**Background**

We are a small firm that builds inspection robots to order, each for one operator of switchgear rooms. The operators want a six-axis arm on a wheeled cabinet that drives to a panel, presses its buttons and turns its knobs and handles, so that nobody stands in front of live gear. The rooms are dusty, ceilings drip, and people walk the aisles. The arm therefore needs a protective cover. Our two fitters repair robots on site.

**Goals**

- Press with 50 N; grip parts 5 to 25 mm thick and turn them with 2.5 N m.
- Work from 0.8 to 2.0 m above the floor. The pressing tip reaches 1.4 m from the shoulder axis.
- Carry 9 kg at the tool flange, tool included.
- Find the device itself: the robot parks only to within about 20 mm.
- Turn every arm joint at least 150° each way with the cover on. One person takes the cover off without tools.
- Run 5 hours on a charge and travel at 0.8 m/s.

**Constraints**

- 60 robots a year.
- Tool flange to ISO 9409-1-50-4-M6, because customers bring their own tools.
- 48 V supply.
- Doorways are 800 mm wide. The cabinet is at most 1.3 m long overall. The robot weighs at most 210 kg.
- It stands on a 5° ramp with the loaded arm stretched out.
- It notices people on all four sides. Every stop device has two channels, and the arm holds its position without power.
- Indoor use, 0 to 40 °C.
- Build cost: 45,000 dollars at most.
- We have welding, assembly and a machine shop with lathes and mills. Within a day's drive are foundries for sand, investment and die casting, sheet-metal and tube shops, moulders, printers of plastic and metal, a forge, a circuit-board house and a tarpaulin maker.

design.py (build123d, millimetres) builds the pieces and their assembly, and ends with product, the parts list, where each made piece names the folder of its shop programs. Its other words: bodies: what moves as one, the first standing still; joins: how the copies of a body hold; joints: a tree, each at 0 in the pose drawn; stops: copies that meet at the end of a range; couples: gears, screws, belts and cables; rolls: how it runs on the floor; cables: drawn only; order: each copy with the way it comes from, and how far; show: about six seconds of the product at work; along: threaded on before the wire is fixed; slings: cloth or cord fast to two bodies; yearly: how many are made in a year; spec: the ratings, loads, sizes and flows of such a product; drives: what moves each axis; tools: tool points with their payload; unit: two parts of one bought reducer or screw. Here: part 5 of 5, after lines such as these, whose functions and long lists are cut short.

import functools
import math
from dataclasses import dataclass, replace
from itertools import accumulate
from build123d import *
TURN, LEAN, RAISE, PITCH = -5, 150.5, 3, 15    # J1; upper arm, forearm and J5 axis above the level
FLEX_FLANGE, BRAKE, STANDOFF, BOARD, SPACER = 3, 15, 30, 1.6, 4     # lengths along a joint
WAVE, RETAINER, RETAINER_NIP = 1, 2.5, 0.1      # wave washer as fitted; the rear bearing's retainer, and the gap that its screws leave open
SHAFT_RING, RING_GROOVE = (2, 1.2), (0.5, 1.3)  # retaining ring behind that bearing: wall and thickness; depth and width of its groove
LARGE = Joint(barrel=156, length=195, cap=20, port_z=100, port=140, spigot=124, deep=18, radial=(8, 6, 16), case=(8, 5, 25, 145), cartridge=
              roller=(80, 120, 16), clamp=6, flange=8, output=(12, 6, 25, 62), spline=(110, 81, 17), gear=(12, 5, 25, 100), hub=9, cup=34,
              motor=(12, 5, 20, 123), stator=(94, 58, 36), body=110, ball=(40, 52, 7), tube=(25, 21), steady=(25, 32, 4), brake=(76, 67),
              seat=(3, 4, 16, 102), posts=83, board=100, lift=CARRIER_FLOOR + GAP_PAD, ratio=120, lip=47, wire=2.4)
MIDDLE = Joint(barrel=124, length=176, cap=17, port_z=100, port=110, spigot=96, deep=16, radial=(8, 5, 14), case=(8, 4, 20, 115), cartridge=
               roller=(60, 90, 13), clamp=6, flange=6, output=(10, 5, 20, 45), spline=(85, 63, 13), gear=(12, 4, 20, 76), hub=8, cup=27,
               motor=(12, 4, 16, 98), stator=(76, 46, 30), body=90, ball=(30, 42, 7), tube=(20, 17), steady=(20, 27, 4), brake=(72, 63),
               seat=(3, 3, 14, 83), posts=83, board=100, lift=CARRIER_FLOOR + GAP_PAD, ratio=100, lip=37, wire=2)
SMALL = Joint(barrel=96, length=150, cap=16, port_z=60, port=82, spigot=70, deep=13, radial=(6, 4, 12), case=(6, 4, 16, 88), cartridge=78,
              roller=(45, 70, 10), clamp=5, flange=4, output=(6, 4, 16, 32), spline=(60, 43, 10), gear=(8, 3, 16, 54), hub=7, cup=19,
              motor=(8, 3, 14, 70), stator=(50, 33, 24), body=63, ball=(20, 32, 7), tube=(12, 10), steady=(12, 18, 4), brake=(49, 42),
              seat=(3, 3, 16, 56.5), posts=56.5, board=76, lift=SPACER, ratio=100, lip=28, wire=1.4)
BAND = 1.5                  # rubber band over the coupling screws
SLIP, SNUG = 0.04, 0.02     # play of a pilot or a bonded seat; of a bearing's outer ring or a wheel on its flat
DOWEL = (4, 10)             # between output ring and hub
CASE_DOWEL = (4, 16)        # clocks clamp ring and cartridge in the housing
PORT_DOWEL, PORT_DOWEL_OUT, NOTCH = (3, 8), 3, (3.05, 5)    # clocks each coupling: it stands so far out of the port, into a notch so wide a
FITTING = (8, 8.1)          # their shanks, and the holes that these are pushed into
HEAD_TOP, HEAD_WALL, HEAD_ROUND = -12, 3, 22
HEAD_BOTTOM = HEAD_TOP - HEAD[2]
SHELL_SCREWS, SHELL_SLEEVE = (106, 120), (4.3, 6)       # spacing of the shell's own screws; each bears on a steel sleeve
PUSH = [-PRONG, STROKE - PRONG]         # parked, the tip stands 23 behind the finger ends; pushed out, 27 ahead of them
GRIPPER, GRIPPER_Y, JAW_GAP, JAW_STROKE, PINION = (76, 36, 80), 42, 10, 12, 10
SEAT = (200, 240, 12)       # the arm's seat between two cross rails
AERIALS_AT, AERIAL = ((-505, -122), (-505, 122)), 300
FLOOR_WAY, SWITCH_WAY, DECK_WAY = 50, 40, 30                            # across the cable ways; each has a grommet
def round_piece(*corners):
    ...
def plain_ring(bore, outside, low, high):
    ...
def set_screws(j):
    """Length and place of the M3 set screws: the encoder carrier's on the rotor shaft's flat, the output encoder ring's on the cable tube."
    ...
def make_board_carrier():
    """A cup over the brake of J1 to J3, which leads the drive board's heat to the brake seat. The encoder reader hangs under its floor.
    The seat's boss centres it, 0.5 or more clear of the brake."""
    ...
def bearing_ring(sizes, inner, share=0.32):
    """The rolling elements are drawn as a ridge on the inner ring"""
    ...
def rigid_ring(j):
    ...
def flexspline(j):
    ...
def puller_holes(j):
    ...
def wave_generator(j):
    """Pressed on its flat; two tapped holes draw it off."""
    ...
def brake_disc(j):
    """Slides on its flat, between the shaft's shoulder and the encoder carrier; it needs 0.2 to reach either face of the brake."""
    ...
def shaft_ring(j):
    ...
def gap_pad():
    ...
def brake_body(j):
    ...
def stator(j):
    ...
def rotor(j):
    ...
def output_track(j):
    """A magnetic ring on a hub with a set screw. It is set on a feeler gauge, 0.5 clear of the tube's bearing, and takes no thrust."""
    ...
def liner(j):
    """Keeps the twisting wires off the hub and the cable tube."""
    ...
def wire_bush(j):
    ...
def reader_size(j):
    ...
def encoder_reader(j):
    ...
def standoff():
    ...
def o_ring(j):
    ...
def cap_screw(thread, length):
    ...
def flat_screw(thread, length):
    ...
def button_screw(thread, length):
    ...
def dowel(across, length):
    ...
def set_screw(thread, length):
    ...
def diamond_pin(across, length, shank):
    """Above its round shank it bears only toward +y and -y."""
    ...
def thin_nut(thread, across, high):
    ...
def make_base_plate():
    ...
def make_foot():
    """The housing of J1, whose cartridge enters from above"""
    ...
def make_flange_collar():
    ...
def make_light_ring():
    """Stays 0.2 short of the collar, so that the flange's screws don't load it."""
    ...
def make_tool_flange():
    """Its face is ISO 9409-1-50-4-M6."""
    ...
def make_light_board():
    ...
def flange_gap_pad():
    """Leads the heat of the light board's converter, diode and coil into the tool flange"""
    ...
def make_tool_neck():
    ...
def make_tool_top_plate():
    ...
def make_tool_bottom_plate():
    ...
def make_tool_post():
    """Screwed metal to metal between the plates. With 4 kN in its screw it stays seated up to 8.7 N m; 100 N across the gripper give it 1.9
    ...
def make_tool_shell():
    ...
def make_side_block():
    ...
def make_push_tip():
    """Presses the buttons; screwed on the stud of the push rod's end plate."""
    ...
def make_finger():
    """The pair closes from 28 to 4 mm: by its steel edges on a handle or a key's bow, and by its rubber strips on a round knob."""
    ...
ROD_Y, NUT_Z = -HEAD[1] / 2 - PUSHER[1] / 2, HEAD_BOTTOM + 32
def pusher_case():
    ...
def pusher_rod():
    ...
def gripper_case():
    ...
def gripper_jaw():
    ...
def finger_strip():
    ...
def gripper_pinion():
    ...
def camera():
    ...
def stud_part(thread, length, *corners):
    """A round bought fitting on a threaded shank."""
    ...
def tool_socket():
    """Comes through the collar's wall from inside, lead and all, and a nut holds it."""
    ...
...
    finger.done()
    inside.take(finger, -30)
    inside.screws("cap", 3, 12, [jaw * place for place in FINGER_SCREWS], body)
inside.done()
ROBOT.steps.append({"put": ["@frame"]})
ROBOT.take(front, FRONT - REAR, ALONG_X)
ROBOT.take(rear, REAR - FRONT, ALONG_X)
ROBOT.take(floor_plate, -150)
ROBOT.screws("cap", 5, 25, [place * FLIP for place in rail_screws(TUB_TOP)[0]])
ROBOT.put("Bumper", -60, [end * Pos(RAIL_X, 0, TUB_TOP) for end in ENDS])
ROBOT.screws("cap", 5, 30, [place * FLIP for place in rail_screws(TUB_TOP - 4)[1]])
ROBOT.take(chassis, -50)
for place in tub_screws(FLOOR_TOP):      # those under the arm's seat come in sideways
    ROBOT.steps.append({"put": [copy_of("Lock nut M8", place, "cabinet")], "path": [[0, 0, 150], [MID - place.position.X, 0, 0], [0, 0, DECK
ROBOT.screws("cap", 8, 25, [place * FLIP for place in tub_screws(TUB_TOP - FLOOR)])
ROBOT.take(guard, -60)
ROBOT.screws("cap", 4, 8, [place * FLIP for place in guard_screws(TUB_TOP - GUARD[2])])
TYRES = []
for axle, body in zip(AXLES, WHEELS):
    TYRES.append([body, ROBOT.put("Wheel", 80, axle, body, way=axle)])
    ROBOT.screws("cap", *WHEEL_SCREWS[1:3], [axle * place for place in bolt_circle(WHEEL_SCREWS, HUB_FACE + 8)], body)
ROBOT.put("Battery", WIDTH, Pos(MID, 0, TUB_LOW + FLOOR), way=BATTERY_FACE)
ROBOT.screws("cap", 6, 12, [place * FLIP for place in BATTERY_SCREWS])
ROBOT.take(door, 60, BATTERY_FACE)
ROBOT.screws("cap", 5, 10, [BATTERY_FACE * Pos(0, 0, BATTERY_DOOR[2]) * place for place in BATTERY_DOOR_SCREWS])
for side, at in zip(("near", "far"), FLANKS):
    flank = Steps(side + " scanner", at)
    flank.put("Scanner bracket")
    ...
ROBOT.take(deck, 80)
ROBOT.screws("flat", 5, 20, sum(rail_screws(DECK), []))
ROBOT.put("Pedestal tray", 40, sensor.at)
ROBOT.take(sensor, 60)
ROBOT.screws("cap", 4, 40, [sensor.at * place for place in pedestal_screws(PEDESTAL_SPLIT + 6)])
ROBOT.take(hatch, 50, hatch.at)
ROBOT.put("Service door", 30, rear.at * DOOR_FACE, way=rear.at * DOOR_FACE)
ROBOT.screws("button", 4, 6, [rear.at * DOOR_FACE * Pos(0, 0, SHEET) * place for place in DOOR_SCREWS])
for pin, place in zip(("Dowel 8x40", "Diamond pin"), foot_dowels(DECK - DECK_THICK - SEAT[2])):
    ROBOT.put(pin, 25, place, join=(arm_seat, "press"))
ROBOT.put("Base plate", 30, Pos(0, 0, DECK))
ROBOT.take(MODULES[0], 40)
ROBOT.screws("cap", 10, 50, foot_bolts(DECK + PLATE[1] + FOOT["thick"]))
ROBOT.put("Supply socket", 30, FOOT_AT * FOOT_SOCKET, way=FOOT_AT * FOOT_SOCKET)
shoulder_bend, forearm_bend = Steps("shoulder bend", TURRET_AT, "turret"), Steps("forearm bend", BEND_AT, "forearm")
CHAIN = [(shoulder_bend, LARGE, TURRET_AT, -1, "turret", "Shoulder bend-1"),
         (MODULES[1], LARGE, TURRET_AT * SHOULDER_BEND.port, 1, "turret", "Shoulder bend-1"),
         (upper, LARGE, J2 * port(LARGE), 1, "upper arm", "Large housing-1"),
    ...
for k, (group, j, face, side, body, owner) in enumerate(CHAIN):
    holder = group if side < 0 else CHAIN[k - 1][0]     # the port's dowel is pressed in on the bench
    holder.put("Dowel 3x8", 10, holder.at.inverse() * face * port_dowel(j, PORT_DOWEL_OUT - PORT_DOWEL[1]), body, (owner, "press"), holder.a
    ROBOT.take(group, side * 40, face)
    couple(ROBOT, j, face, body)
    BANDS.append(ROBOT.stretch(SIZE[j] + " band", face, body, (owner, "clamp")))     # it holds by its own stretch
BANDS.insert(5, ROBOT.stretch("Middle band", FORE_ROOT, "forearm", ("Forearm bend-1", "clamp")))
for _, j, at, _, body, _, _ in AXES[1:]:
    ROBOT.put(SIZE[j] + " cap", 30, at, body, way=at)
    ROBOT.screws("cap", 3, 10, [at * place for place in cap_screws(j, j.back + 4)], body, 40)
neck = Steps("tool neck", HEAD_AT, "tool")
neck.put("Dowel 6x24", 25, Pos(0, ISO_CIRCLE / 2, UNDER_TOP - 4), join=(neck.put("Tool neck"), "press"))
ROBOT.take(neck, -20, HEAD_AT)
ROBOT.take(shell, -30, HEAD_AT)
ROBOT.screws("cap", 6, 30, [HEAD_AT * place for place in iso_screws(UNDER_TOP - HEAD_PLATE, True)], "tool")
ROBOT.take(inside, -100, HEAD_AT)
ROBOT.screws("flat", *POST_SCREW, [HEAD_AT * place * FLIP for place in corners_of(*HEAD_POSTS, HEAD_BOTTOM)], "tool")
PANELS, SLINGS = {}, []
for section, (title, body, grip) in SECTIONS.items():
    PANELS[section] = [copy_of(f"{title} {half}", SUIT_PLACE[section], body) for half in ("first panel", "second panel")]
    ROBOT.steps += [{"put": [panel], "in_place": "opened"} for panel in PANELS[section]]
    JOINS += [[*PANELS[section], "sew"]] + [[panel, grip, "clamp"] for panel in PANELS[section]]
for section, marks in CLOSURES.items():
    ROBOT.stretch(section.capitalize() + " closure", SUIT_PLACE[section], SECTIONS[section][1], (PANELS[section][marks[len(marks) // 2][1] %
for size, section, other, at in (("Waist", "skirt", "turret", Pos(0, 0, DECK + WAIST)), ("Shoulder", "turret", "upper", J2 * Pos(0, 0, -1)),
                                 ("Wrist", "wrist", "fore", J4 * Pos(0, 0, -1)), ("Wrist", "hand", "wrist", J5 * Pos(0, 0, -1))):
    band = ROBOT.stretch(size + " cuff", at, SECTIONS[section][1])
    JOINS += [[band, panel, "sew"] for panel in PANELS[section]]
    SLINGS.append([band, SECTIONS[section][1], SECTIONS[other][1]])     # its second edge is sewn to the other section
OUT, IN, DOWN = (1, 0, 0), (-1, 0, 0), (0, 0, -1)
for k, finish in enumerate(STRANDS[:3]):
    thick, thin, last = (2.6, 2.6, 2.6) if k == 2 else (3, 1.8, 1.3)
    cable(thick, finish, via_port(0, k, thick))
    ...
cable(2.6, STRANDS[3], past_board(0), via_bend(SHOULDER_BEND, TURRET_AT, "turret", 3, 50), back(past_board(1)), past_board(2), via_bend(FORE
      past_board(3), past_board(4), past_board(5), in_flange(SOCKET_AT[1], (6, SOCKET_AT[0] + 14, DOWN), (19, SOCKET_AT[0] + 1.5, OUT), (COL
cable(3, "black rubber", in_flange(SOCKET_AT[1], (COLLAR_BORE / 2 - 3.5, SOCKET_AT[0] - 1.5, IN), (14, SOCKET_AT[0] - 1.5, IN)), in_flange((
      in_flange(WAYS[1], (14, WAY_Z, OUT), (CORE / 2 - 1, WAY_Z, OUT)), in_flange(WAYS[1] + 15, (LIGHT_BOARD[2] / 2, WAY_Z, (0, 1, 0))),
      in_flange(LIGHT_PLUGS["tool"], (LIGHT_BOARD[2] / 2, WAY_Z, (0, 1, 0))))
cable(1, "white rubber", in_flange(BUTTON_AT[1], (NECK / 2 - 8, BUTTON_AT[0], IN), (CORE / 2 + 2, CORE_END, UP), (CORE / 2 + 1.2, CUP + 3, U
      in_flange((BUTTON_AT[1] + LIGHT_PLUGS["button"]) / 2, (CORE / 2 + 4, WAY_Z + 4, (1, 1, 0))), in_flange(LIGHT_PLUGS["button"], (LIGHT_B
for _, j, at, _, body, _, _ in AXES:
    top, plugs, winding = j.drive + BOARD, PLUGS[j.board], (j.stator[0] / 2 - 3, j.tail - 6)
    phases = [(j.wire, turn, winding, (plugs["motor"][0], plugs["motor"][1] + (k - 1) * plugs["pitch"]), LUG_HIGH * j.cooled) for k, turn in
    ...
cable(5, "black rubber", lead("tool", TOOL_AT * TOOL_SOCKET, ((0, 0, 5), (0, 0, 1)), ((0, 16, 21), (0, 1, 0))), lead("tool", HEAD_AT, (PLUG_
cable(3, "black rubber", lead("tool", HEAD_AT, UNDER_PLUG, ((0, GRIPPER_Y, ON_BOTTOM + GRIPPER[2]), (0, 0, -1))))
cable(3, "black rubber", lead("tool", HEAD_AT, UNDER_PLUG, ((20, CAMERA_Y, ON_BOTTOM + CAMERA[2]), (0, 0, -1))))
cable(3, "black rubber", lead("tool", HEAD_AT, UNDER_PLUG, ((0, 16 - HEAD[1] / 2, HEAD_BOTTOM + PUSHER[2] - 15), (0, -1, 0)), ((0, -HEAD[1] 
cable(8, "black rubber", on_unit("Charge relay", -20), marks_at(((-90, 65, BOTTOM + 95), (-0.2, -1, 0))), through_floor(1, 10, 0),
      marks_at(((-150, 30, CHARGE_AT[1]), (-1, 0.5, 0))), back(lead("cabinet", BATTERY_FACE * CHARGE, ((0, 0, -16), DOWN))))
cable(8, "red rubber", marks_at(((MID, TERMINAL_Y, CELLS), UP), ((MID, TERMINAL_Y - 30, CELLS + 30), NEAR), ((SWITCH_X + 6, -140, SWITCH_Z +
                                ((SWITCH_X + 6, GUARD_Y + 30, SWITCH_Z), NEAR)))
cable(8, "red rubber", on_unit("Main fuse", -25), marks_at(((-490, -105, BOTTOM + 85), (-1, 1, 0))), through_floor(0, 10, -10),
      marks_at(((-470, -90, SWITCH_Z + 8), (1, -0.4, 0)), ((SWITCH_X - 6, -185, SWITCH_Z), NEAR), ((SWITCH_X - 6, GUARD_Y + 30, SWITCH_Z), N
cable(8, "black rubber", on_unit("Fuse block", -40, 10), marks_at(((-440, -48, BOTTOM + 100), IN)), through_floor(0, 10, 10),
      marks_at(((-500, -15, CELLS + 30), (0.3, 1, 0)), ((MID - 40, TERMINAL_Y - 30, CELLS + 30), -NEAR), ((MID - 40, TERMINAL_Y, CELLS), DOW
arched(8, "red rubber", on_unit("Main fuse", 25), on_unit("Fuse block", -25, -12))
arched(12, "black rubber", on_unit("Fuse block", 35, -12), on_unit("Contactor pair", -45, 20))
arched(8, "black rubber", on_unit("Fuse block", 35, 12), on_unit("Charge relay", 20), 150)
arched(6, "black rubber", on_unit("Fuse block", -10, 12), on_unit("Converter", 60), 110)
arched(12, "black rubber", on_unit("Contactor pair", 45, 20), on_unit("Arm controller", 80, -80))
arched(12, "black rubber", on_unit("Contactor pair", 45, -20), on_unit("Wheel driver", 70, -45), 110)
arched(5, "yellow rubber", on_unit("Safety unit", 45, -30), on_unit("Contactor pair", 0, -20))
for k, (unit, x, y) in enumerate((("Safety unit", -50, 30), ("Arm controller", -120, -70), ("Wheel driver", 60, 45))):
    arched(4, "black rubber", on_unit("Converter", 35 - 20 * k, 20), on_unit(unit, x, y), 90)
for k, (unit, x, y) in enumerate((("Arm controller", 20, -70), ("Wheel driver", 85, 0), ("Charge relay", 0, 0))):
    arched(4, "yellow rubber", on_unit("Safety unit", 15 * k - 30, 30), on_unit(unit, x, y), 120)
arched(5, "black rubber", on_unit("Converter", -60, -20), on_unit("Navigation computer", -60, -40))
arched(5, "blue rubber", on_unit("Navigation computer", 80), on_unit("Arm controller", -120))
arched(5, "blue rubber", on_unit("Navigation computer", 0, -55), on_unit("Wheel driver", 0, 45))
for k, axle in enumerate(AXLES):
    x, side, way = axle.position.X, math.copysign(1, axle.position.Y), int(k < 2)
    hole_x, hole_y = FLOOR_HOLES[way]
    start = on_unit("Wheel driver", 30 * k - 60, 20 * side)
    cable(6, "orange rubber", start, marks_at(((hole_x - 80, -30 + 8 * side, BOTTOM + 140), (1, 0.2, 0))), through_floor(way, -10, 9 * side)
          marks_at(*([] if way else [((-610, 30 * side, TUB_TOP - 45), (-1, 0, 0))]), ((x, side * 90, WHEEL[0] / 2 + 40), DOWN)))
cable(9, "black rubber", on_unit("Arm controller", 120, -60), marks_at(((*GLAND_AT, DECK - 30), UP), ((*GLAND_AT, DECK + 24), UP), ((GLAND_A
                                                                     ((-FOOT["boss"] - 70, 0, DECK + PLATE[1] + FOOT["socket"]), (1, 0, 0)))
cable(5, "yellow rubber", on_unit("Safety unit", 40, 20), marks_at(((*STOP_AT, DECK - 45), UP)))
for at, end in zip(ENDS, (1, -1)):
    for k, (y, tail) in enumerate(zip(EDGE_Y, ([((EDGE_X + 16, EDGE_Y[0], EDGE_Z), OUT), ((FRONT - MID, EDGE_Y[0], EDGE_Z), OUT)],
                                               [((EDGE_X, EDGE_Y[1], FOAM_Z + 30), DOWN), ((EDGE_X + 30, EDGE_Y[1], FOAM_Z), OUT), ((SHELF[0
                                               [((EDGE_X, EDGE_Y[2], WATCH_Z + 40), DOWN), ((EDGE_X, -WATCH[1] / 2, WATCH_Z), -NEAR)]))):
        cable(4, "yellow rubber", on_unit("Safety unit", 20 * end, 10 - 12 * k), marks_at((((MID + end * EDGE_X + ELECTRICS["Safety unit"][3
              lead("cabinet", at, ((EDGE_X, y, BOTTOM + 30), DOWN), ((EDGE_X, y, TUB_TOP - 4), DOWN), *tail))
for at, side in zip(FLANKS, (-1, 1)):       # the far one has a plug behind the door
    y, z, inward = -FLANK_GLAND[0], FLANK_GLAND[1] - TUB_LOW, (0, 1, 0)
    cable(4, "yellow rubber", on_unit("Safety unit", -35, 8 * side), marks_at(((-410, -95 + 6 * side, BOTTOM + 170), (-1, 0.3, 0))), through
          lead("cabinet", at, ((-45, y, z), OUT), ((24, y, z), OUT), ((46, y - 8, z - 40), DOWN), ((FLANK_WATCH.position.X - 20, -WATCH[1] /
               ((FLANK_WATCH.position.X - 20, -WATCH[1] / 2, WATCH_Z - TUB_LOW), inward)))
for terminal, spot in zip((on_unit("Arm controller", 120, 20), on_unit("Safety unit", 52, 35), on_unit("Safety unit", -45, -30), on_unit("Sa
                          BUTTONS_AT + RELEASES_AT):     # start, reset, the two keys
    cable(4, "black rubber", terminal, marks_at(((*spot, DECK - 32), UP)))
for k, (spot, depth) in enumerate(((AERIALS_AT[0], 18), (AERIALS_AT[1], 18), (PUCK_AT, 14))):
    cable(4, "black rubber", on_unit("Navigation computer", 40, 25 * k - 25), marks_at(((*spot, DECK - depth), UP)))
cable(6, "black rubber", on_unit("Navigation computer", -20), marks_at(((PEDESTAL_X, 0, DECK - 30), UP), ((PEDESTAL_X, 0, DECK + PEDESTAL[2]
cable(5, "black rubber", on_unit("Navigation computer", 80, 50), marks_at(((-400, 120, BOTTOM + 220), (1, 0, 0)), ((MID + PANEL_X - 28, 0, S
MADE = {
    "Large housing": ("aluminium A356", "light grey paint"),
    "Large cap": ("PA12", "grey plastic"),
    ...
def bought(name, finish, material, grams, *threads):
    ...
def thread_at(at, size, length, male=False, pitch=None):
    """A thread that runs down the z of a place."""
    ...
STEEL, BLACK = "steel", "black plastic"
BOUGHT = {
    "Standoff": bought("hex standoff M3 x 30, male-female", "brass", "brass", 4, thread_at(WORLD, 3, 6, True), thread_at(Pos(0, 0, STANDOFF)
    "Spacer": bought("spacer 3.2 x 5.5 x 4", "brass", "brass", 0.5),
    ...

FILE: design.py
# motor, gear, crossed roller bearing, rotor bearing, tube bearing, brake; then the grams of stator, rotor, gear, crossed roller bearing and brake
for j, motor, gear, roller, ball, steady, brake, grams in (
        (LARGE, "94 mm, 48 V 1000 W, 3.2 N m at 20 A", "32, 120:1", "CRBH 8016", "bearing 6808-2RS", "bearing 6705-2RS", "4 N m", (850, 230, 1000, 700, 380)),
        (MIDDLE, "76 mm, 48 V 680 W, 1.8 N m at 14 A", "25, 100:1", "CRBH 6013", "bearing 6806-2RS", "bearing 6704-2RS", "2.5 N m", (470, 130, 480, 300, 320)),
        (SMALL, "50 mm, 48 V 220 W, 0.5 N m at 4.4 A", "17, 100:1", "CRBH 4510", "BEARING 6804", "bearing 6701-2RS", "0.6 N m", (210, 45, 180, 160, 140))):
    size, gear, motor, brake = SIZE[j], f"strain wave reducer, hat type, size {gear}", f"frameless motor {motor}, with thermistor", f"spring-applied hollow brake 48 V, {brake}"
    BOUGHT.update({
        f"{size} stator": bought(motor, "copper", STEEL, grams[0]), f"{size} rotor": bought(motor, STEEL, STEEL, grams[1]),
        **{f"{size} {part}": bought(gear, STEEL, STEEL, round(share * grams[2])) for part, share in (("rigid ring", 0.5), ("flexspline", 0.2))},
        f"{size} wave generator": bought(gear, STEEL, STEEL, round(0.3 * grams[2]), *[thread_at(at, 3, 6) for at in puller_holes(j)]),
        **{f"{size} {kind} bearing {ring} ring": bought(name, STEEL, STEEL, round(mass * share, 1)) for ring, share in (("inner", 0.4), ("outer", 0.6))
           for kind, name, mass in (("roller", f"crossed roller bearing {roller}", grams[3]), ("rotor", ball, 0.85 * j.ball[0]), ("tube", steady, 0.27 * j.steady[0]))},
        f"{size} brake": bought(brake, "blackened steel", STEEL, round(0.9 * grams[4])), f"{size} brake disc": bought(brake, STEEL, STEEL, round(0.1 * grams[4])),
        f"{size} wave washer": bought(f"wave washer for a {j.ball[1]} mm bearing, 2.5 mm high when free, {2 * j.ball[0]} N at {WAVE} mm", "blackened steel", "spring steel", 2),
        f"{size} shaft ring": {**bought(f"spiral retaining ring (circlip without lugs) {j.ball[0]} x {SHAFT_RING[1]}", "blackened steel", "spring steel", j.ball[0] / 16), "flexible": True},
        f"{size} shaft seal": bought(f"shaft seal {j.ball[0]} x {j.lip} x 4, NBR", "black rubber", "rubber NBR", 3),
        f"{size} output seal": bought(f"thin-section shaft seal {j.nose:g} x {j.seal:g} x {j.clamp - 2}, NBR", "black rubber", "rubber NBR", 10),
        f"{size} motor encoder ring": bought(f"magnetic encoder ring {j.ball[0] + 15} mm", "blackened steel", STEEL, 15),
        f"{size} output encoder ring": bought(f"absolute magnetic encoder ring {j.ball[0] + 4} mm on a hub", "blackened steel", STEEL, j.ball[0] - 8, thread_at(set_screws(j)[1][1], 3, 3)),
        f"{size} encoder reader": bought(f"two-track encoder reader {reader_size(j):g} mm, 3.3 V, with a turn counter that needs no supply", "green plastic", "FR4", 15),
        f"{size} liner": bought(f"nylon tube {j.tube[1]} x 0.5, cut to length", "white plastic", "PA12", round(j.tube[1] / 5)),
        f"{size} wire bush": bought(f"nylon bush {j.wire + 1.8:.1f} x {j.wire + 0.3:.1f}", "white plastic", "PA6", 0.1),
        f"{size} O-ring": {"bought": f"ORING {j.spigot - 2.5:g}x1.5"},
        f"{size} band": bought(f"flat rubber band {j.port} x {j.deep - 1.5} x {BAND}, NBR", "black rubber", "rubber NBR", round(j.port / 12))})
for piece in PLACES:
    for head, standard in (("cap", "ISO4762"), ("flat", "ISO10642"), ("button", "ISO7380")):
        if piece.startswith(HEADS[head]):
            BOUGHT[piece] = {"bought": f"{standard} {piece.split()[-1]}"}


def copies(piece, shape):
    return [at * shape for at in PLACES[piece]]


if __name__ == "__main__":
    assembly = Compound(children=[
        *copies("Large housing", make_large_housing()),  # Large housing
        *copies("Large cap", make_large_cap()),  # Large cap
        *copies("Large output ring", make_large_output_ring()),  # Large output ring
        *copies("Large output hub", make_large_output_hub()),  # Large output hub
        *copies("Large clamp ring", make_large_clamp_ring()),  # Large clamp ring
        *copies("Large bearing housing", make_large_bearing_housing()),  # Large bearing housing
        *copies("Large motor housing", make_large_motor_housing()),  # Large motor housing
        *copies("Large brake seat", make_large_brake_seat()),  # Large brake seat
        *copies("Large bearing retainer", make_large_bearing_retainer()),  # Large bearing retainer
        *copies("Large rotor shaft", make_large_rotor_shaft()),  # Large rotor shaft
        *copies("Large cable tube", make_large_cable_tube()),  # Large cable tube
        *copies("Large encoder carrier", make_large_encoder_carrier()),  # Large encoder carrier
        *copies("Middle housing", make_middle_housing()),  # Middle housing
        *copies("Middle cap", make_middle_cap()),  # Middle cap
        *copies("Middle output ring", make_middle_output_ring()),  # Middle output ring
        *copies("Middle output hub", make_middle_output_hub()),  # Middle output hub
        *copies("Middle clamp ring", make_middle_clamp_ring()),  # Middle clamp ring
        *copies("Middle bearing housing", make_middle_bearing_housing()),  # Middle bearing housing
        *copies("Middle motor housing", make_middle_motor_housing()),  # Middle motor housing
        *copies("Middle brake seat", make_middle_brake_seat()),  # Middle brake seat
        *copies("Middle bearing retainer", make_middle_bearing_retainer()),  # Middle bearing retainer
        *copies("Middle rotor shaft", make_middle_rotor_shaft()),  # Middle rotor shaft
        *copies("Middle cable tube", make_middle_cable_tube()),  # Middle cable tube
        *copies("Middle encoder carrier", make_middle_encoder_carrier()),  # Middle encoder carrier
        *copies("Small housing", make_small_housing()),  # Small housing
        *copies("Small cap", make_small_cap()),  # Small cap
        *copies("Small output ring", make_small_output_ring()),  # Small output ring
        *copies("Small output hub", make_small_output_hub()),  # Small output hub
        *copies("Small clamp ring", make_small_clamp_ring()),  # Small clamp ring
        *copies("Small bearing housing", make_small_bearing_housing()),  # Small bearing housing
        *copies("Small motor housing", make_small_motor_housing()),  # Small motor housing
        *copies("Small brake seat", make_small_brake_seat()),  # Small brake seat
        *copies("Small bearing retainer", make_small_bearing_retainer()),  # Small bearing retainer
        *copies("Small rotor shaft", make_small_rotor_shaft()),  # Small rotor shaft
        *copies("Small cable tube", make_small_cable_tube()),  # Small cable tube
        *copies("Small encoder carrier", make_small_encoder_carrier()),  # Small encoder carrier
        *copies("Hand housing", make_hand_housing()),  # Hand housing
        *copies("Board carrier", make_board_carrier()),  # Board carrier
        *copies("Large drive board", make_large_drive_board()),  # Large drive board
        *copies("Small drive board", make_small_drive_board()),  # Small drive board
        *copies("Base plate", make_base_plate()),  # Base plate
        *copies("Foot", make_foot()),  # Foot
        *copies("Shoulder bend", make_shoulder_bend()),  # Shoulder bend
        *copies("Forearm bend", make_forearm_bend()),  # Forearm bend
        *copies("Large tube end", make_large_tube_end()),  # Large tube end
        *copies("Middle tube end", make_middle_tube_end()),  # Middle tube end
        *copies("Forearm root", make_forearm_root()),  # Forearm root
        *copies("Small tube end", make_small_tube_end()),  # Small tube end
        *copies("Upper tube", make_upper_tube()),  # Upper tube
        *copies("Forearm tube", make_forearm_tube()),  # Forearm tube
        *copies("Flange collar", make_flange_collar()),  # Flange collar
        *copies("Light ring", make_light_ring()),  # Light ring
        *copies("Tool flange", make_tool_flange()),  # Tool flange
        *copies("Light board", make_light_board()),  # Light board
        *copies("Tool neck", make_tool_neck()),  # Tool neck
        *copies("Tool top plate", make_tool_top_plate()),  # Tool top plate
        *copies("Tool bottom plate", make_tool_bottom_plate()),  # Tool bottom plate
        *copies("Tool post", make_tool_post()),  # Tool post
        *copies("Tool shell", make_tool_shell()),  # Tool shell
        *copies("Side block", make_side_block()),  # Side block
        *copies("Push tip", make_push_tip()),  # Push tip
        *copies("Finger", make_finger()),  # Finger
        *copies("Deck", make_deck()),  # Deck
        *copies("Front panel", make_front_panel()),  # Front panel
        *copies("Rear panel", make_rear_panel()),  # Rear panel
        *copies("Service door", make_service_door()),  # Service door
        *copies("Side rail", make_side_rail()),  # Side rail

        *copies("Cross rail", make_cross_rail()),  # Cross rail
        *copies("Seat rail", make_seat_rail()),  # Seat rail
        *copies("Post", make_post()),  # Post
        *copies("Arm seat", make_arm_seat()),  # Arm seat
        *copies("Floor plate", make_floor_plate()),  # Floor plate
        *copies("Chassis tub", make_chassis_tub()),  # Chassis tub
        *copies("Tub end", make_tub_end()),  # Tub end
        *copies("Bumper shelf", make_bumper_shelf()),  # Bumper shelf
        *copies("Scanner bracket", make_scanner_bracket()),  # Scanner bracket
        *copies("Battery door", make_battery_door()),  # Battery door
        *copies("Side guard", make_side_guard()),  # Side guard
        *copies("Hatch", make_hatch()),  # Hatch
        *copies("Pedestal tray", make_pedestal_tray()),  # Pedestal tray
        *copies("Pedestal", make_pedestal()),  # Pedestal
        *copies("Pillar cap", make_pillar_cap()),  # Pillar cap
        *copies("Skirt first panel", make_skirt_first_panel()),  # Skirt first panel
        *copies("Skirt second panel", make_skirt_second_panel()),  # Skirt second panel
        *copies("Turret hood first panel", make_turret_hood_first_panel()),  # Turret hood first panel
        *copies("Turret hood second panel", make_turret_hood_second_panel()),  # Turret hood second panel
        *copies("Upper sleeve first panel", make_upper_sleeve_first_panel()),  # Upper sleeve first panel
        *copies("Upper sleeve second panel", make_upper_sleeve_second_panel()),  # Upper sleeve second panel
        *copies("Forearm sleeve first panel", make_forearm_sleeve_first_panel()),  # Forearm sleeve first panel
        *copies("Forearm sleeve second panel", make_forearm_sleeve_second_panel()),  # Forearm sleeve second panel
        *copies("Wrist sleeve first panel", make_wrist_sleeve_first_panel()),  # Wrist sleeve first panel
        *copies("Wrist sleeve second panel", make_wrist_sleeve_second_panel()),  # Wrist sleeve second panel
        *copies("Wrist cover first panel", make_wrist_cover_first_panel()),  # Wrist cover first panel
        *copies("Wrist cover second panel", make_wrist_cover_second_panel()),  # Wrist cover second panel
        *copies("Large rotor", rotor(LARGE)),  # Large rotor
        *copies("Large stator", stator(LARGE)),  # Large stator
        *copies("Large rigid ring", rigid_ring(LARGE)),  # Large rigid ring
        *copies("Large flexspline", flexspline(LARGE)),  # Large flexspline
        *copies("Large wave generator", wave_generator(LARGE)),  # Large wave generator
        *copies("Large roller bearing inner ring", bearing_ring(LARGE.roller, True, 0.5)),  # Large roller bearing inner ring
        *copies("Large roller bearing outer ring", bearing_ring(LARGE.roller, False, 0.5)),  # Large roller bearing outer ring
        *copies("Large rotor bearing inner ring", bearing_ring(LARGE.ball, True)),  # Large rotor bearing inner ring
        *copies("Large rotor bearing outer ring", bearing_ring(LARGE.ball, False)),  # Large rotor bearing outer ring
        *copies("Large tube bearing inner ring", bearing_ring(LARGE.steady, True)),  # Large tube bearing inner ring
        *copies("Large tube bearing outer ring", bearing_ring(LARGE.steady, False)),  # Large tube bearing outer ring
        *copies("Large wave washer", plain_ring(LARGE.ball[1] - 5, LARGE.ball[1] - 0.5, 0, WAVE)),  # Large wave washer
        *copies("Large shaft ring", shaft_ring(LARGE)),  # Large shaft ring
        *copies("Large shaft seal", plain_ring(LARGE.ball[0], LARGE.lip, 0, 4)),  # Large shaft seal
        *copies("Large output seal", plain_ring(LARGE.nose, LARGE.seal, 0, LARGE.clamp - 2)),  # Large output seal
        *copies("Large brake", brake_body(LARGE)),  # Large brake
        *copies("Large brake disc", brake_disc(LARGE)),  # Large brake disc
        *copies("Large motor encoder ring", plain_ring(LARGE.ball[0] + 6 + SLIP, LARGE.ball[0] + 15, 0, 5)),  # Large motor encoder ring
        *copies("Large output encoder ring", output_track(LARGE)),  # Large output encoder ring
        *copies("Large encoder reader", encoder_reader(LARGE)),  # Large encoder reader
        *copies("Large O-ring", o_ring(LARGE)),  # Large O-ring
        *copies("Large liner", liner(LARGE)),  # Large liner
        *copies("Large wire bush", wire_bush(LARGE)),  # Large wire bush
        *copies("Large band", plain_ring(LARGE.port - 0.4, LARGE.port + 2 * BAND, 1.5 - LARGE.deep, 0)),  # Large band
        *copies("Middle rotor", rotor(MIDDLE)),  # Middle rotor
        *copies("Middle stator", stator(MIDDLE)),  # Middle stator
        *copies("Middle rigid ring", rigid_ring(MIDDLE)),  # Middle rigid ring
        *copies("Middle flexspline", flexspline(MIDDLE)),  # Middle flexspline
        *copies("Middle wave generator", wave_generator(MIDDLE)),  # Middle wave generator
        *copies("Middle roller bearing inner ring", bearing_ring(MIDDLE.roller, True, 0.5)),  # Middle roller bearing inner ring
        *copies("Middle roller bearing outer ring", bearing_ring(MIDDLE.roller, False, 0.5)),  # Middle roller bearing outer ring
        *copies("Middle rotor bearing inner ring", bearing_ring(MIDDLE.ball, True)),  # Middle rotor bearing inner ring
        *copies("Middle rotor bearing outer ring", bearing_ring(MIDDLE.ball, False)),  # Middle rotor bearing outer ring
        *copies("Middle tube bearing inner ring", bearing_ring(MIDDLE.steady, True)),  # Middle tube bearing inner ring
        *copies("Middle tube bearing outer ring", bearing_ring(MIDDLE.steady, False)),  # Middle tube bearing outer ring
        *copies("Middle wave washer", plain_ring(MIDDLE.ball[1] - 5, MIDDLE.ball[1] - 0.5, 0, WAVE)),  # Middle wave washer
        *copies("Middle shaft ring", shaft_ring(MIDDLE)),  # Middle shaft ring
        *copies("Middle shaft seal", plain_ring(MIDDLE.ball[0], MIDDLE.lip, 0, 4)),  # Middle shaft seal
        *copies("Middle output seal", plain_ring(MIDDLE.nose, MIDDLE.seal, 0, MIDDLE.clamp - 2)),  # Middle output seal
        *copies("Middle brake", brake_body(MIDDLE)),  # Middle brake
        *copies("Middle brake disc", brake_disc(MIDDLE)),  # Middle brake disc
        *copies("Middle motor encoder ring", plain_ring(MIDDLE.ball[0] + 6 + SLIP, MIDDLE.ball[0] + 15, 0, 5)),  # Middle motor encoder ring
        *copies("Middle output encoder ring", output_track(MIDDLE)),  # Middle output encoder ring
        *copies("Middle encoder reader", encoder_reader(MIDDLE)),  # Middle encoder reader
        *copies("Middle O-ring", o_ring(MIDDLE)),  # Middle O-ring
        *copies("Middle liner", liner(MIDDLE)),  # Middle liner
        *copies("Middle wire bush", wire_bush(MIDDLE)),  # Middle wire bush
        *copies("Middle band", plain_ring(MIDDLE.port - 0.4, MIDDLE.port + 2 * BAND, 1.5 - MIDDLE.deep, 0)),  # Middle band
        *copies("Small rotor", rotor(SMALL)),  # Small rotor
        *copies("Small stator", stator(SMALL)),  # Small stator
        *copies("Small rigid ring", rigid_ring(SMALL)),  # Small rigid ring
        *copies("Small flexspline", flexspline(SMALL)),  # Small flexspline
        *copies("Small wave generator", wave_generator(SMALL)),  # Small wave generator
        *copies("Small roller bearing inner ring", bearing_ring(SMALL.roller, True, 0.5)),  # Small roller bearing inner ring
        *copies("Small roller bearing outer ring", bearing_ring(SMALL.roller, False, 0.5)),  # Small roller bearing outer ring
        *copies("Small rotor bearing inner ring", bearing_ring(SMALL.ball, True)),  # Small rotor bearing inner ring
        *copies("Small rotor bearing outer ring", bearing_ring(SMALL.ball, False)),  # Small rotor bearing outer ring
        *copies("Small tube bearing inner ring", bearing_ring(SMALL.steady, True)),  # Small tube bearing inner ring
        *copies("Small tube bearing outer ring", bearing_ring(SMALL.steady, False)),  # Small tube bearing outer ring
        *copies("Small wave washer", plain_ring(SMALL.ball[1] - 5, SMALL.ball[1] - 0.5, 0, WAVE)),  # Small wave washer
        *copies("Small shaft ring", shaft_ring(SMALL)),  # Small shaft ring
        *copies("Small shaft seal", plain_ring(SMALL.ball[0], SMALL.lip, 0, 4)),  # Small shaft seal
        *copies("Small output seal", plain_ring(SMALL.nose, SMALL.seal, 0, SMALL.clamp - 2)),  # Small output seal
        *copies("Small brake", brake_body(SMALL)),  # Small brake
        *copies("Small brake disc", brake_disc(SMALL)),  # Small brake disc
        *copies("Small motor encoder ring", plain_ring(SMALL.ball[0] + 6 + SLIP, SMALL.ball[0] + 15, 0, 5)),  # Small motor encoder ring
        *copies("Small output encoder ring", output_track(SMALL)),  # Small output encoder ring
        *copies("Small encoder reader", encoder_reader(SMALL)),  # Small encoder reader
        *copies("Small O-ring", o_ring(SMALL)),  # Small O-ring
        *copies("Small liner", liner(SMALL)),  # Small liner
        *copies("Small wire bush", wire_bush(SMALL)),  # Small wire bush
        *copies("Small band", plain_ring(SMALL.port - 0.4, SMALL.port + 2 * BAND, 1.5 - SMALL.deep, 0)),  # Small band
        *copies("Standoff", standoff()),  # Standoff
        *copies("Spacer", plain_ring(3.2, 5.5, 0, SPACER)),  # Spacer
        *copies("Short spacer", plain_ring(3.2, 5.5, 0, 2)),  # Short spacer
        *copies("Dowel 4x10", dowel(*DOWEL)),  # Dowel 4x10
        *copies("Dowel 3x8", dowel(*PORT_DOWEL)),  # Dowel 3x8
        *copies("Dowel 4x16", dowel(*CASE_DOWEL)),  # Dowel 4x16
        *copies("Dowel 6x24", dowel(6, 24)),  # Dowel 6x24
        *copies("Dowel 8x40", dowel(8, 40)),  # Dowel 8x40
        *copies("Diamond pin", diamond_pin(8, 40, SEAT[2])),  # Diamond pin
        *copies("Set screw M3x3", set_screw(3, 3)),  # Set screw M3x3
        *copies("Set screw M3x6", set_screw(3, 6)),  # Set screw M3x6
        *copies("Gap pad", gap_pad()),  # Gap pad
        *copies("Flange gap pad", flange_gap_pad()),  # Flange gap pad
        *copies("Insert M3", plain_ring(3, 4, -4, 0)),  # Insert M3
        *copies("Insert M4", plain_ring(4, 5, -6, 0)),  # Insert M4
        *copies("Magnet", round_piece((0, 0), (10, 0), (10, 2), (0, 2))),  # Magnet
        *copies("Tool socket", tool_socket()),  # Tool socket
        *copies("Shell sleeve", plain_ring(*SHELL_SLEEVE, 0, HEAD_WALL)),  # Shell sleeve
        *copies("Hand button", stud_part(FITTING[0], 8, (15, 0), (15, 3), (9, 3), (9, 6), (15, 8), (15, 13, 2), (0, 13))),  # Hand button
        *copies("Head socket", stud_part(12, 14, (19, 0), (19, 4), (17, 4), (17, 16), (0, 16))),  # Head socket
        *copies("Head plug", round_piece((0, 16), (16, 16), (16, 30), (9, 46), (0, 46))),  # Head plug
        *copies("Push rod case", pusher_case()),  # Push rod case
        *copies("Push rod", pusher_rod()),  # Push rod
        *copies("Gripper case", gripper_case()),  # Gripper case
        *copies("Gripper jaw", gripper_jaw()),  # Gripper jaw
        *copies("Finger strip", finger_strip()),  # Finger strip
        *copies("Camera", camera()),  # Camera
        *copies("Supply socket", stud_part(20, 16, (28, 0), (28, 6), (24, 6), (24, 14), (28, 14), (28, 34), (24, 36), (24, 58), (14, 70), (0, 70))),  # Supply socket
        *copies("Stop switch", stop_switch()),  # Stop switch
        *copies("Stop mushroom", mushroom()),  # Stop mushroom
        *copies("Deck button", stud_part(19, 32, (23, 0), (23, 3, 1), (15, 3), (15, 4.5, 0.5), (0, 4.5))),  # Deck button
        *copies("Key switch", key_switch()),  # Key switch
        *copies("Aerial foot", stud_part(16, 18, (21, 0), (21, 4), (15, 4), (15, 16), (20, 16), (20, 32), (16, 32), (16, 40), (20, 42), (20, 58), (0, 58))),  # Aerial foot
        *copies("Aerial rod", round_piece((0, 58), (24, 58, 2), (24, AERIAL, 2), (0, AERIAL))),  # Aerial rod
        *copies("Puck aerial", puck_aerial()),  # Puck aerial
        *copies("Deck gland", round_piece((9, -12), (20, -12), (20, 0), (27, 0), (27, 6), (24, 6), (24, 22, 4), (9, 22))),  # Deck gland
        *copies("Isolator", stud_part(32, 30, (62, 0), (62, 6, 2), (44, 6), (40, 14, 2), (0, 14))),  # Isolator
        *copies("Lock nut M8", lock_nut()),  # Lock nut M8
        *copies("Rivet nut", rivet_nut()),  # Rivet nut
        *copies("Clinch nut", round_piece((4, -0.9), (5.4, -0.9), (5.4, 0), (7.9, 0), (7.9, 2), (4, 2))),  # Clinch nut
        *copies("Floor grommet", grommet(FLOOR_WAY)),  # Floor grommet
        *copies("Tub grommet", grommet(SWITCH_WAY)),  # Tub grommet
        *copies("Deck grommet", grommet(DECK_WAY)),  # Deck grommet
        *copies("Edge gland", small_gland()),  # Edge gland
        *copies("Charging socket", stud_part(20, 16, (28, 0), (28, 4), (24, 4), (24, 12, 1), (0, 12))),  # Charging socket
        *copies("Gripper pinion", gripper_pinion()),  # Gripper pinion
        *copies("Nut M8", thin_nut(8, 11, 3)),  # Nut M8
        *copies("Nut M12", thin_nut(12, 17, 4)),  # Nut M12
        *copies("Nut M16", thin_nut(16, 22, 4)),  # Nut M16
        *copies("Nut M19", thin_nut(19, 24, 4)),  # Nut M19
        *copies("Nut M20", thin_nut(20, 26, 4)),  # Nut M20
        *copies("Nut M22", thin_nut(22, 27, 4)),  # Nut M22
        *copies("Nut M32", thin_nut(32, 41, 5)),  # Nut M32
        *copies("Scanner foot", scanner_foot()),  # Scanner foot
        *copies("Scanner window", round_piece((0, 24), (106, 24), (106, 98), (0, 98))),  # Scanner window
        *copies("Scanner head", scanner_head()),  # Scanner head
        *copies("Beacon", beacon()),  # Beacon
        *copies("Beacon dome", beacon_dome()),  # Beacon dome
        *copies("Screen bezel", screen_bezel()),  # Screen bezel
        *copies("Screen glass", screen_glass()),  # Screen glass
        *copies("Battery", battery()),  # Battery
        *copies("Wheel motor", wheel_motor()),  # Wheel motor
        *copies("Wheel hub", wheel_hub()),  # Wheel hub
        *copies("Wheel", wheel()),  # Wheel
        *copies("Bumper", bumper()),  # Bumper
        *copies("Low bumper", low_bumper()),  # Low bumper
        *copies("Safety scanner", safety_scanner()),  # Safety scanner
        *copies("Floor spacer", floor_spacer()),  # Floor spacer
        *copies("Fuse block", electric_unit("Fuse block")),  # Fuse block
        *copies("Contactor pair", electric_unit("Contactor pair")),  # Contactor pair
        *copies("Charge relay", electric_unit("Charge relay")),  # Charge relay
        *copies("Arm controller", electric_unit("Arm controller")),  # Arm controller
        *copies("Navigation computer", electric_unit("Navigation computer")),  # Navigation computer
        *copies("Wheel driver", electric_unit("Wheel driver")),  # Wheel driver
        *copies("Safety unit", electric_unit("Safety unit")),  # Safety unit
        *copies("Converter", electric_unit("Converter")),  # Converter
        *copies("Main fuse", electric_unit("Main fuse")),  # Main fuse
        *copies("Turret closure", closure_tape("turret")),  # Turret closure
        *copies("Upper closure", closure_tape("upper")),  # Upper closure
        *copies("Fore closure", closure_tape("fore")),  # Fore closure
        *copies("Skirt closure", closure_tape("skirt")),  # Skirt closure
        *copies("Wrist closure", closure_tape("wrist")),  # Wrist closure
        *copies("Hand closure", closure_tape("hand")),  # Hand closure
        *copies("Waist cuff", cuff("Waist")),  # Waist cuff
        *copies("Shoulder cuff", cuff("Shoulder")),  # Shoulder cuff
        *copies("Elbow cuff", cuff("Elbow")),  # Elbow cuff
        *copies("Wrist cuff", cuff("Wrist")),  # Wrist cuff
        *copies("Cap screw M8x16", cap_screw(8, 16)),  # Cap screw M8x16
        *copies("Cap screw M4x6", cap_screw(4, 6)),  # Cap screw M4x6
        *copies("Cap screw M4x10", cap_screw(4, 10)),  # Cap screw M4x10
        *copies("Cap screw M4x16", cap_screw(4, 16)),  # Cap screw M4x16
        *copies("Cap screw M3x20", cap_screw(3, 20)),  # Cap screw M3x20
        *copies("Cap screw M5x25", cap_screw(5, 25)),  # Cap screw M5x25
        *copies("Cap screw M6x25", cap_screw(6, 25)),  # Cap screw M6x25
        *copies("Cap screw M5x20", cap_screw(5, 20)),  # Cap screw M5x20
        *copies("Cap screw M3x5", cap_screw(3, 5)),  # Cap screw M3x5
        *copies("Cap screw M3x45", cap_screw(3, 45)),  # Cap screw M3x45
        *copies("Cap screw M3x12", cap_screw(3, 12)),  # Cap screw M3x12
        *copies("Cap screw M3x16", cap_screw(3, 16)),  # Cap screw M3x16
        *copies("Cap screw M4x20", cap_screw(4, 20)),  # Cap screw M4x20
        *copies("Cap screw M3x14", cap_screw(3, 14)),  # Cap screw M3x14
        *copies("Button screw M5x10", button_screw(5, 10)),  # Button screw M5x10
        *copies("Cap screw M3x8", cap_screw(3, 8)),  # Cap screw M3x8
        *copies("Cap screw M5x30", cap_screw(5, 30)),  # Cap screw M5x30
        *copies("Button screw M4x8", button_screw(4, 8)),  # Button screw M4x8
        *copies("Cap screw M3x30", cap_screw(3, 30)),  # Cap screw M3x30
        *copies("Button screw M3x6", button_screw(3, 6)),  # Button screw M3x6
        *copies("Button screw M4x10", button_screw(4, 10)),  # Button screw M4x10
        *copies("Cap screw M8x25", cap_screw(8, 25)),  # Cap screw M8x25
        *copies("Cap screw M4x8", cap_screw(4, 8)),  # Cap screw M4x8
        *copies("Cap screw M8x20", cap_screw(8, 20)),  # Cap screw M8x20
        *copies("Cap screw M6x12", cap_screw(6, 12)),  # Cap screw M6x12
        *copies("Cap screw M5x12", cap_screw(5, 12)),  # Cap screw M5x12
        *copies("Cap screw M5x10", cap_screw(5, 10)),  # Cap screw M5x10
        *copies("Countersunk screw M5x20", flat_screw(5, 20)),  # Countersunk screw M5x20
        *copies("Cap screw M4x40", cap_screw(4, 40)),  # Cap screw M4x40
        *copies("Button screw M4x6", button_screw(4, 6)),  # Button screw M4x6
        *copies("Cap screw M10x50", cap_screw(10, 50)),  # Cap screw M10x50
        *copies("Countersunk screw M6x16", flat_screw(6, 16)),  # Countersunk screw M6x16
        *copies("Countersunk screw M5x14", flat_screw(5, 14)),  # Countersunk screw M5x14
        *copies("Countersunk screw M4x12", flat_screw(4, 12)),  # Countersunk screw M4x12
        *copies("Cap screw M3x10", cap_screw(3, 10)),  # Cap screw M3x10
        *copies("Cap screw M6x30", cap_screw(6, 30)),  # Cap screw M6x30
        *copies("Countersunk screw M5x16", flat_screw(5, 16)),  # Countersunk screw M5x16
        *copies("Countersunk screw M3x8", flat_screw(3, 8)),  # Countersunk screw M3x8
    ])

# Travel of each axis from its zero, and where it stands now; rated torque, peak torque and speed.
# Rated: 3.2 N m x 121 and 1.8 N m x 101 at 78% pass the gears' limits for a mean load, which stand here; the wrist has 0.5 N m x 101 at 70%.
# Peak: the motors' 4.8, 2.7 and 0.8 N m at the boards' peak current, through the same gears.
# At the listed speeds the motors' back voltage peaks at 41, 39 and 39 V between phases.
# The controller lowers speed and acceleration as load and reach grow, so that the cabinet keeps 1.5 times the tipping moment; the listed speeds hold with the arm drawn in.
# The ranges are the arm's own; the controller keeps it off the cabinet, off itself, and with the suit on within the half turn each way that its cuffs follow
RATINGS = [(360, -TURN, 281, 440, 150), (360, LEAN - 90, 281, 440, 150), (165, RAISE - LEAN, 140, 200, 210),
           (360, RAISE - PITCH, 35, 55, 240), (360, 0, 35, 55, 240), (360, 0, 35, 55, 240)]
LINKS = ["cabinet", "turret", "upper arm", "forearm", "wrist", "hand", "tool"]
ROD_AT = HEAD_AT * Pos(0, ROD_Y, HEAD_BOTTOM)
JAW_RANGE, RACK = [-3, JAW_STROKE - 3], math.pi * PINION / 360      # mm, and mm a degree of the pinion


def pose(*angles):
    return {row[0]: angle for row, angle in zip(AXES, angles)}


product = {
    "name": "Six-axis arm in a protective suit, on a mobile cabinet",
    "yearly": 60,
    "pieces": {**{name: {"folder": name.lower().replace(" ", "_"), "material": material, "finish": finish} for name, (material, finish) in MADE.items()}, **BOUGHT},
    "bodies": BODIES,
    "joins": JOINS,
    "joints": [
        *[{"name": name, "type": "hinge", "on": LINKS[k], "moves": LINKS[k + 1], "at": vector(at.position), "axis": axis_of(at), "range": [-travel - now, travel - now]}
          for k, ((name, _, at, *_), (travel, now, *_)) in enumerate(zip(AXES, RATINGS))],
        *[{"name": name + " rotor", "type": "hinge", "on": fixed, "moves": name + " rotor", "at": vector(at.position), "axis": axis_of(at)} for name, _, at, _, fixed, *_ in AXES],
        {"name": "push", "type": "slide", "on": "tool", "moves": "push rod", "at": vector(ROD_AT.position), "axis": axis_of(ROD_AT, DOWN), "range": PUSH},
        {"name": "grip", "type": "hinge", "on": "tool", "moves": "pinion", "at": vector(JAW_AT.position), "axis": axis_of(JAW_AT, DOWN), "range": [end / RACK for end in JAW_RANGE]},
        *[{"name": body, "type": "slide", "on": "tool", "moves": body, "at": vector(JAW_AT.position), "axis": axis_of(JAW_AT, (way, 0, 0)), "range": JAW_RANGE}
          for body, way in zip(RACKS, (1, -1))],
        *[{"name": body, "type": "hinge", "on": "cabinet", "moves": body, "at": vector(axle.position), "axis": [0, 1, 0]} for axle, body in zip(AXLES, WHEELS)]],
    "stops": [*[{"joint": "push", "at": end, "between": MOTORS["push"]} for end in PUSH],
              *[{"joint": body, "at": end, "between": [jaw, MOTORS["grip"][0]]} for body, jaw in RACKS.items() for end in JAW_RANGE]],
    # The rigid ring is the output, so the rotor turns once more than the gear's nominal ratio
    "couples": [*[{"follows": name + " rotor", "drive": name, "ratio": (j.ratio + 1) * (1 if fixed == LINKS[k] else -1), "between": GEARS[name], "unit": True}
                  for k, (name, j, _, _, fixed, *_) in enumerate(AXES)],
                *[{"follows": body, "drive": "grip", "ratio": RACK, "between": [jaw, MOTORS["grip"][1]], "unit": True} for body, jaw in RACKS.items()]],

    "drives": [*[{"joint": row[0], "by": MOTORS[row[0]], "rated": rated, "peak": peak, "speed": speed, "brake": True} for row, (_, _, rated, peak, speed) in zip(AXES, RATINGS)],
               {"joint": "push", "by": MOTORS["push"], "rated": 60, "peak": 100, "speed": 100},
               # the gripper's own motor turns this pinion: 2 N m on 5 mm gives each jaw 200 N
               {"joint": "grip", "by": MOTORS["grip"], "rated": 2, "peak": 2, "speed": 450},
               *[{"joint": body, "by": MOTORS[body], "rated": 28, "peak": 70, "speed": 360, "brake": True} for body in WHEELS]],
    # The arm's rated 9 kg includes the tool head, which is counted here on top of it
    "tools": [{"on": "Tool flange-1", "at": vector(HEAD_AT.position), "payload_kg": 9}],
    "rolls": {"along": [1, 0, 0], "wheels": TYRES},
    "slings": SLINGS,
    "cables": CABLES,
    "order": ORDER,
    "show": [{"move": {"roll": 300}, "seconds": 0.9},
             {"move": {**pose(-5, -81, 60, -96, 0, 0), "push": PUSH[0]}, "seconds": 1.2},
             {"move": {"push": PUSH[1]}, "seconds": 0.8},
             {"move": {**pose(15.7, -87.4, 81.5, -80.9, -20.7, 0), "push": PUSH[0], "grip": 100}, "seconds": 0.8},
             {"move": pose(14.5, -92.3, 88.8, -78.5, -19.5, 0), "seconds": 0.3},
             {"move": {"grip": 0}, "seconds": 0.3},
             {"move": pose(13.8, -91.6, 90.7, -75.8, -18.8, 45), "seconds": 0.35},
             {"move": pose(11.9, -90, 89.5, -75.5, -16.9, 90), "seconds": 0.35},
             {"move": {**pose(13.1, -84, 80.8, -78.2, -18.1, 90), "grip": 100}, "seconds": 0.4},
             {"move": {**pose(0, 0, 0, 0, 0, 0), "grip": 0, "push": 0}, "seconds": 1.3}],
    "spec": {"grams": 165000, "volts": 48, "run_hours": 5, "mates": [["Tool flange-1", "PCD 50"]]},
}
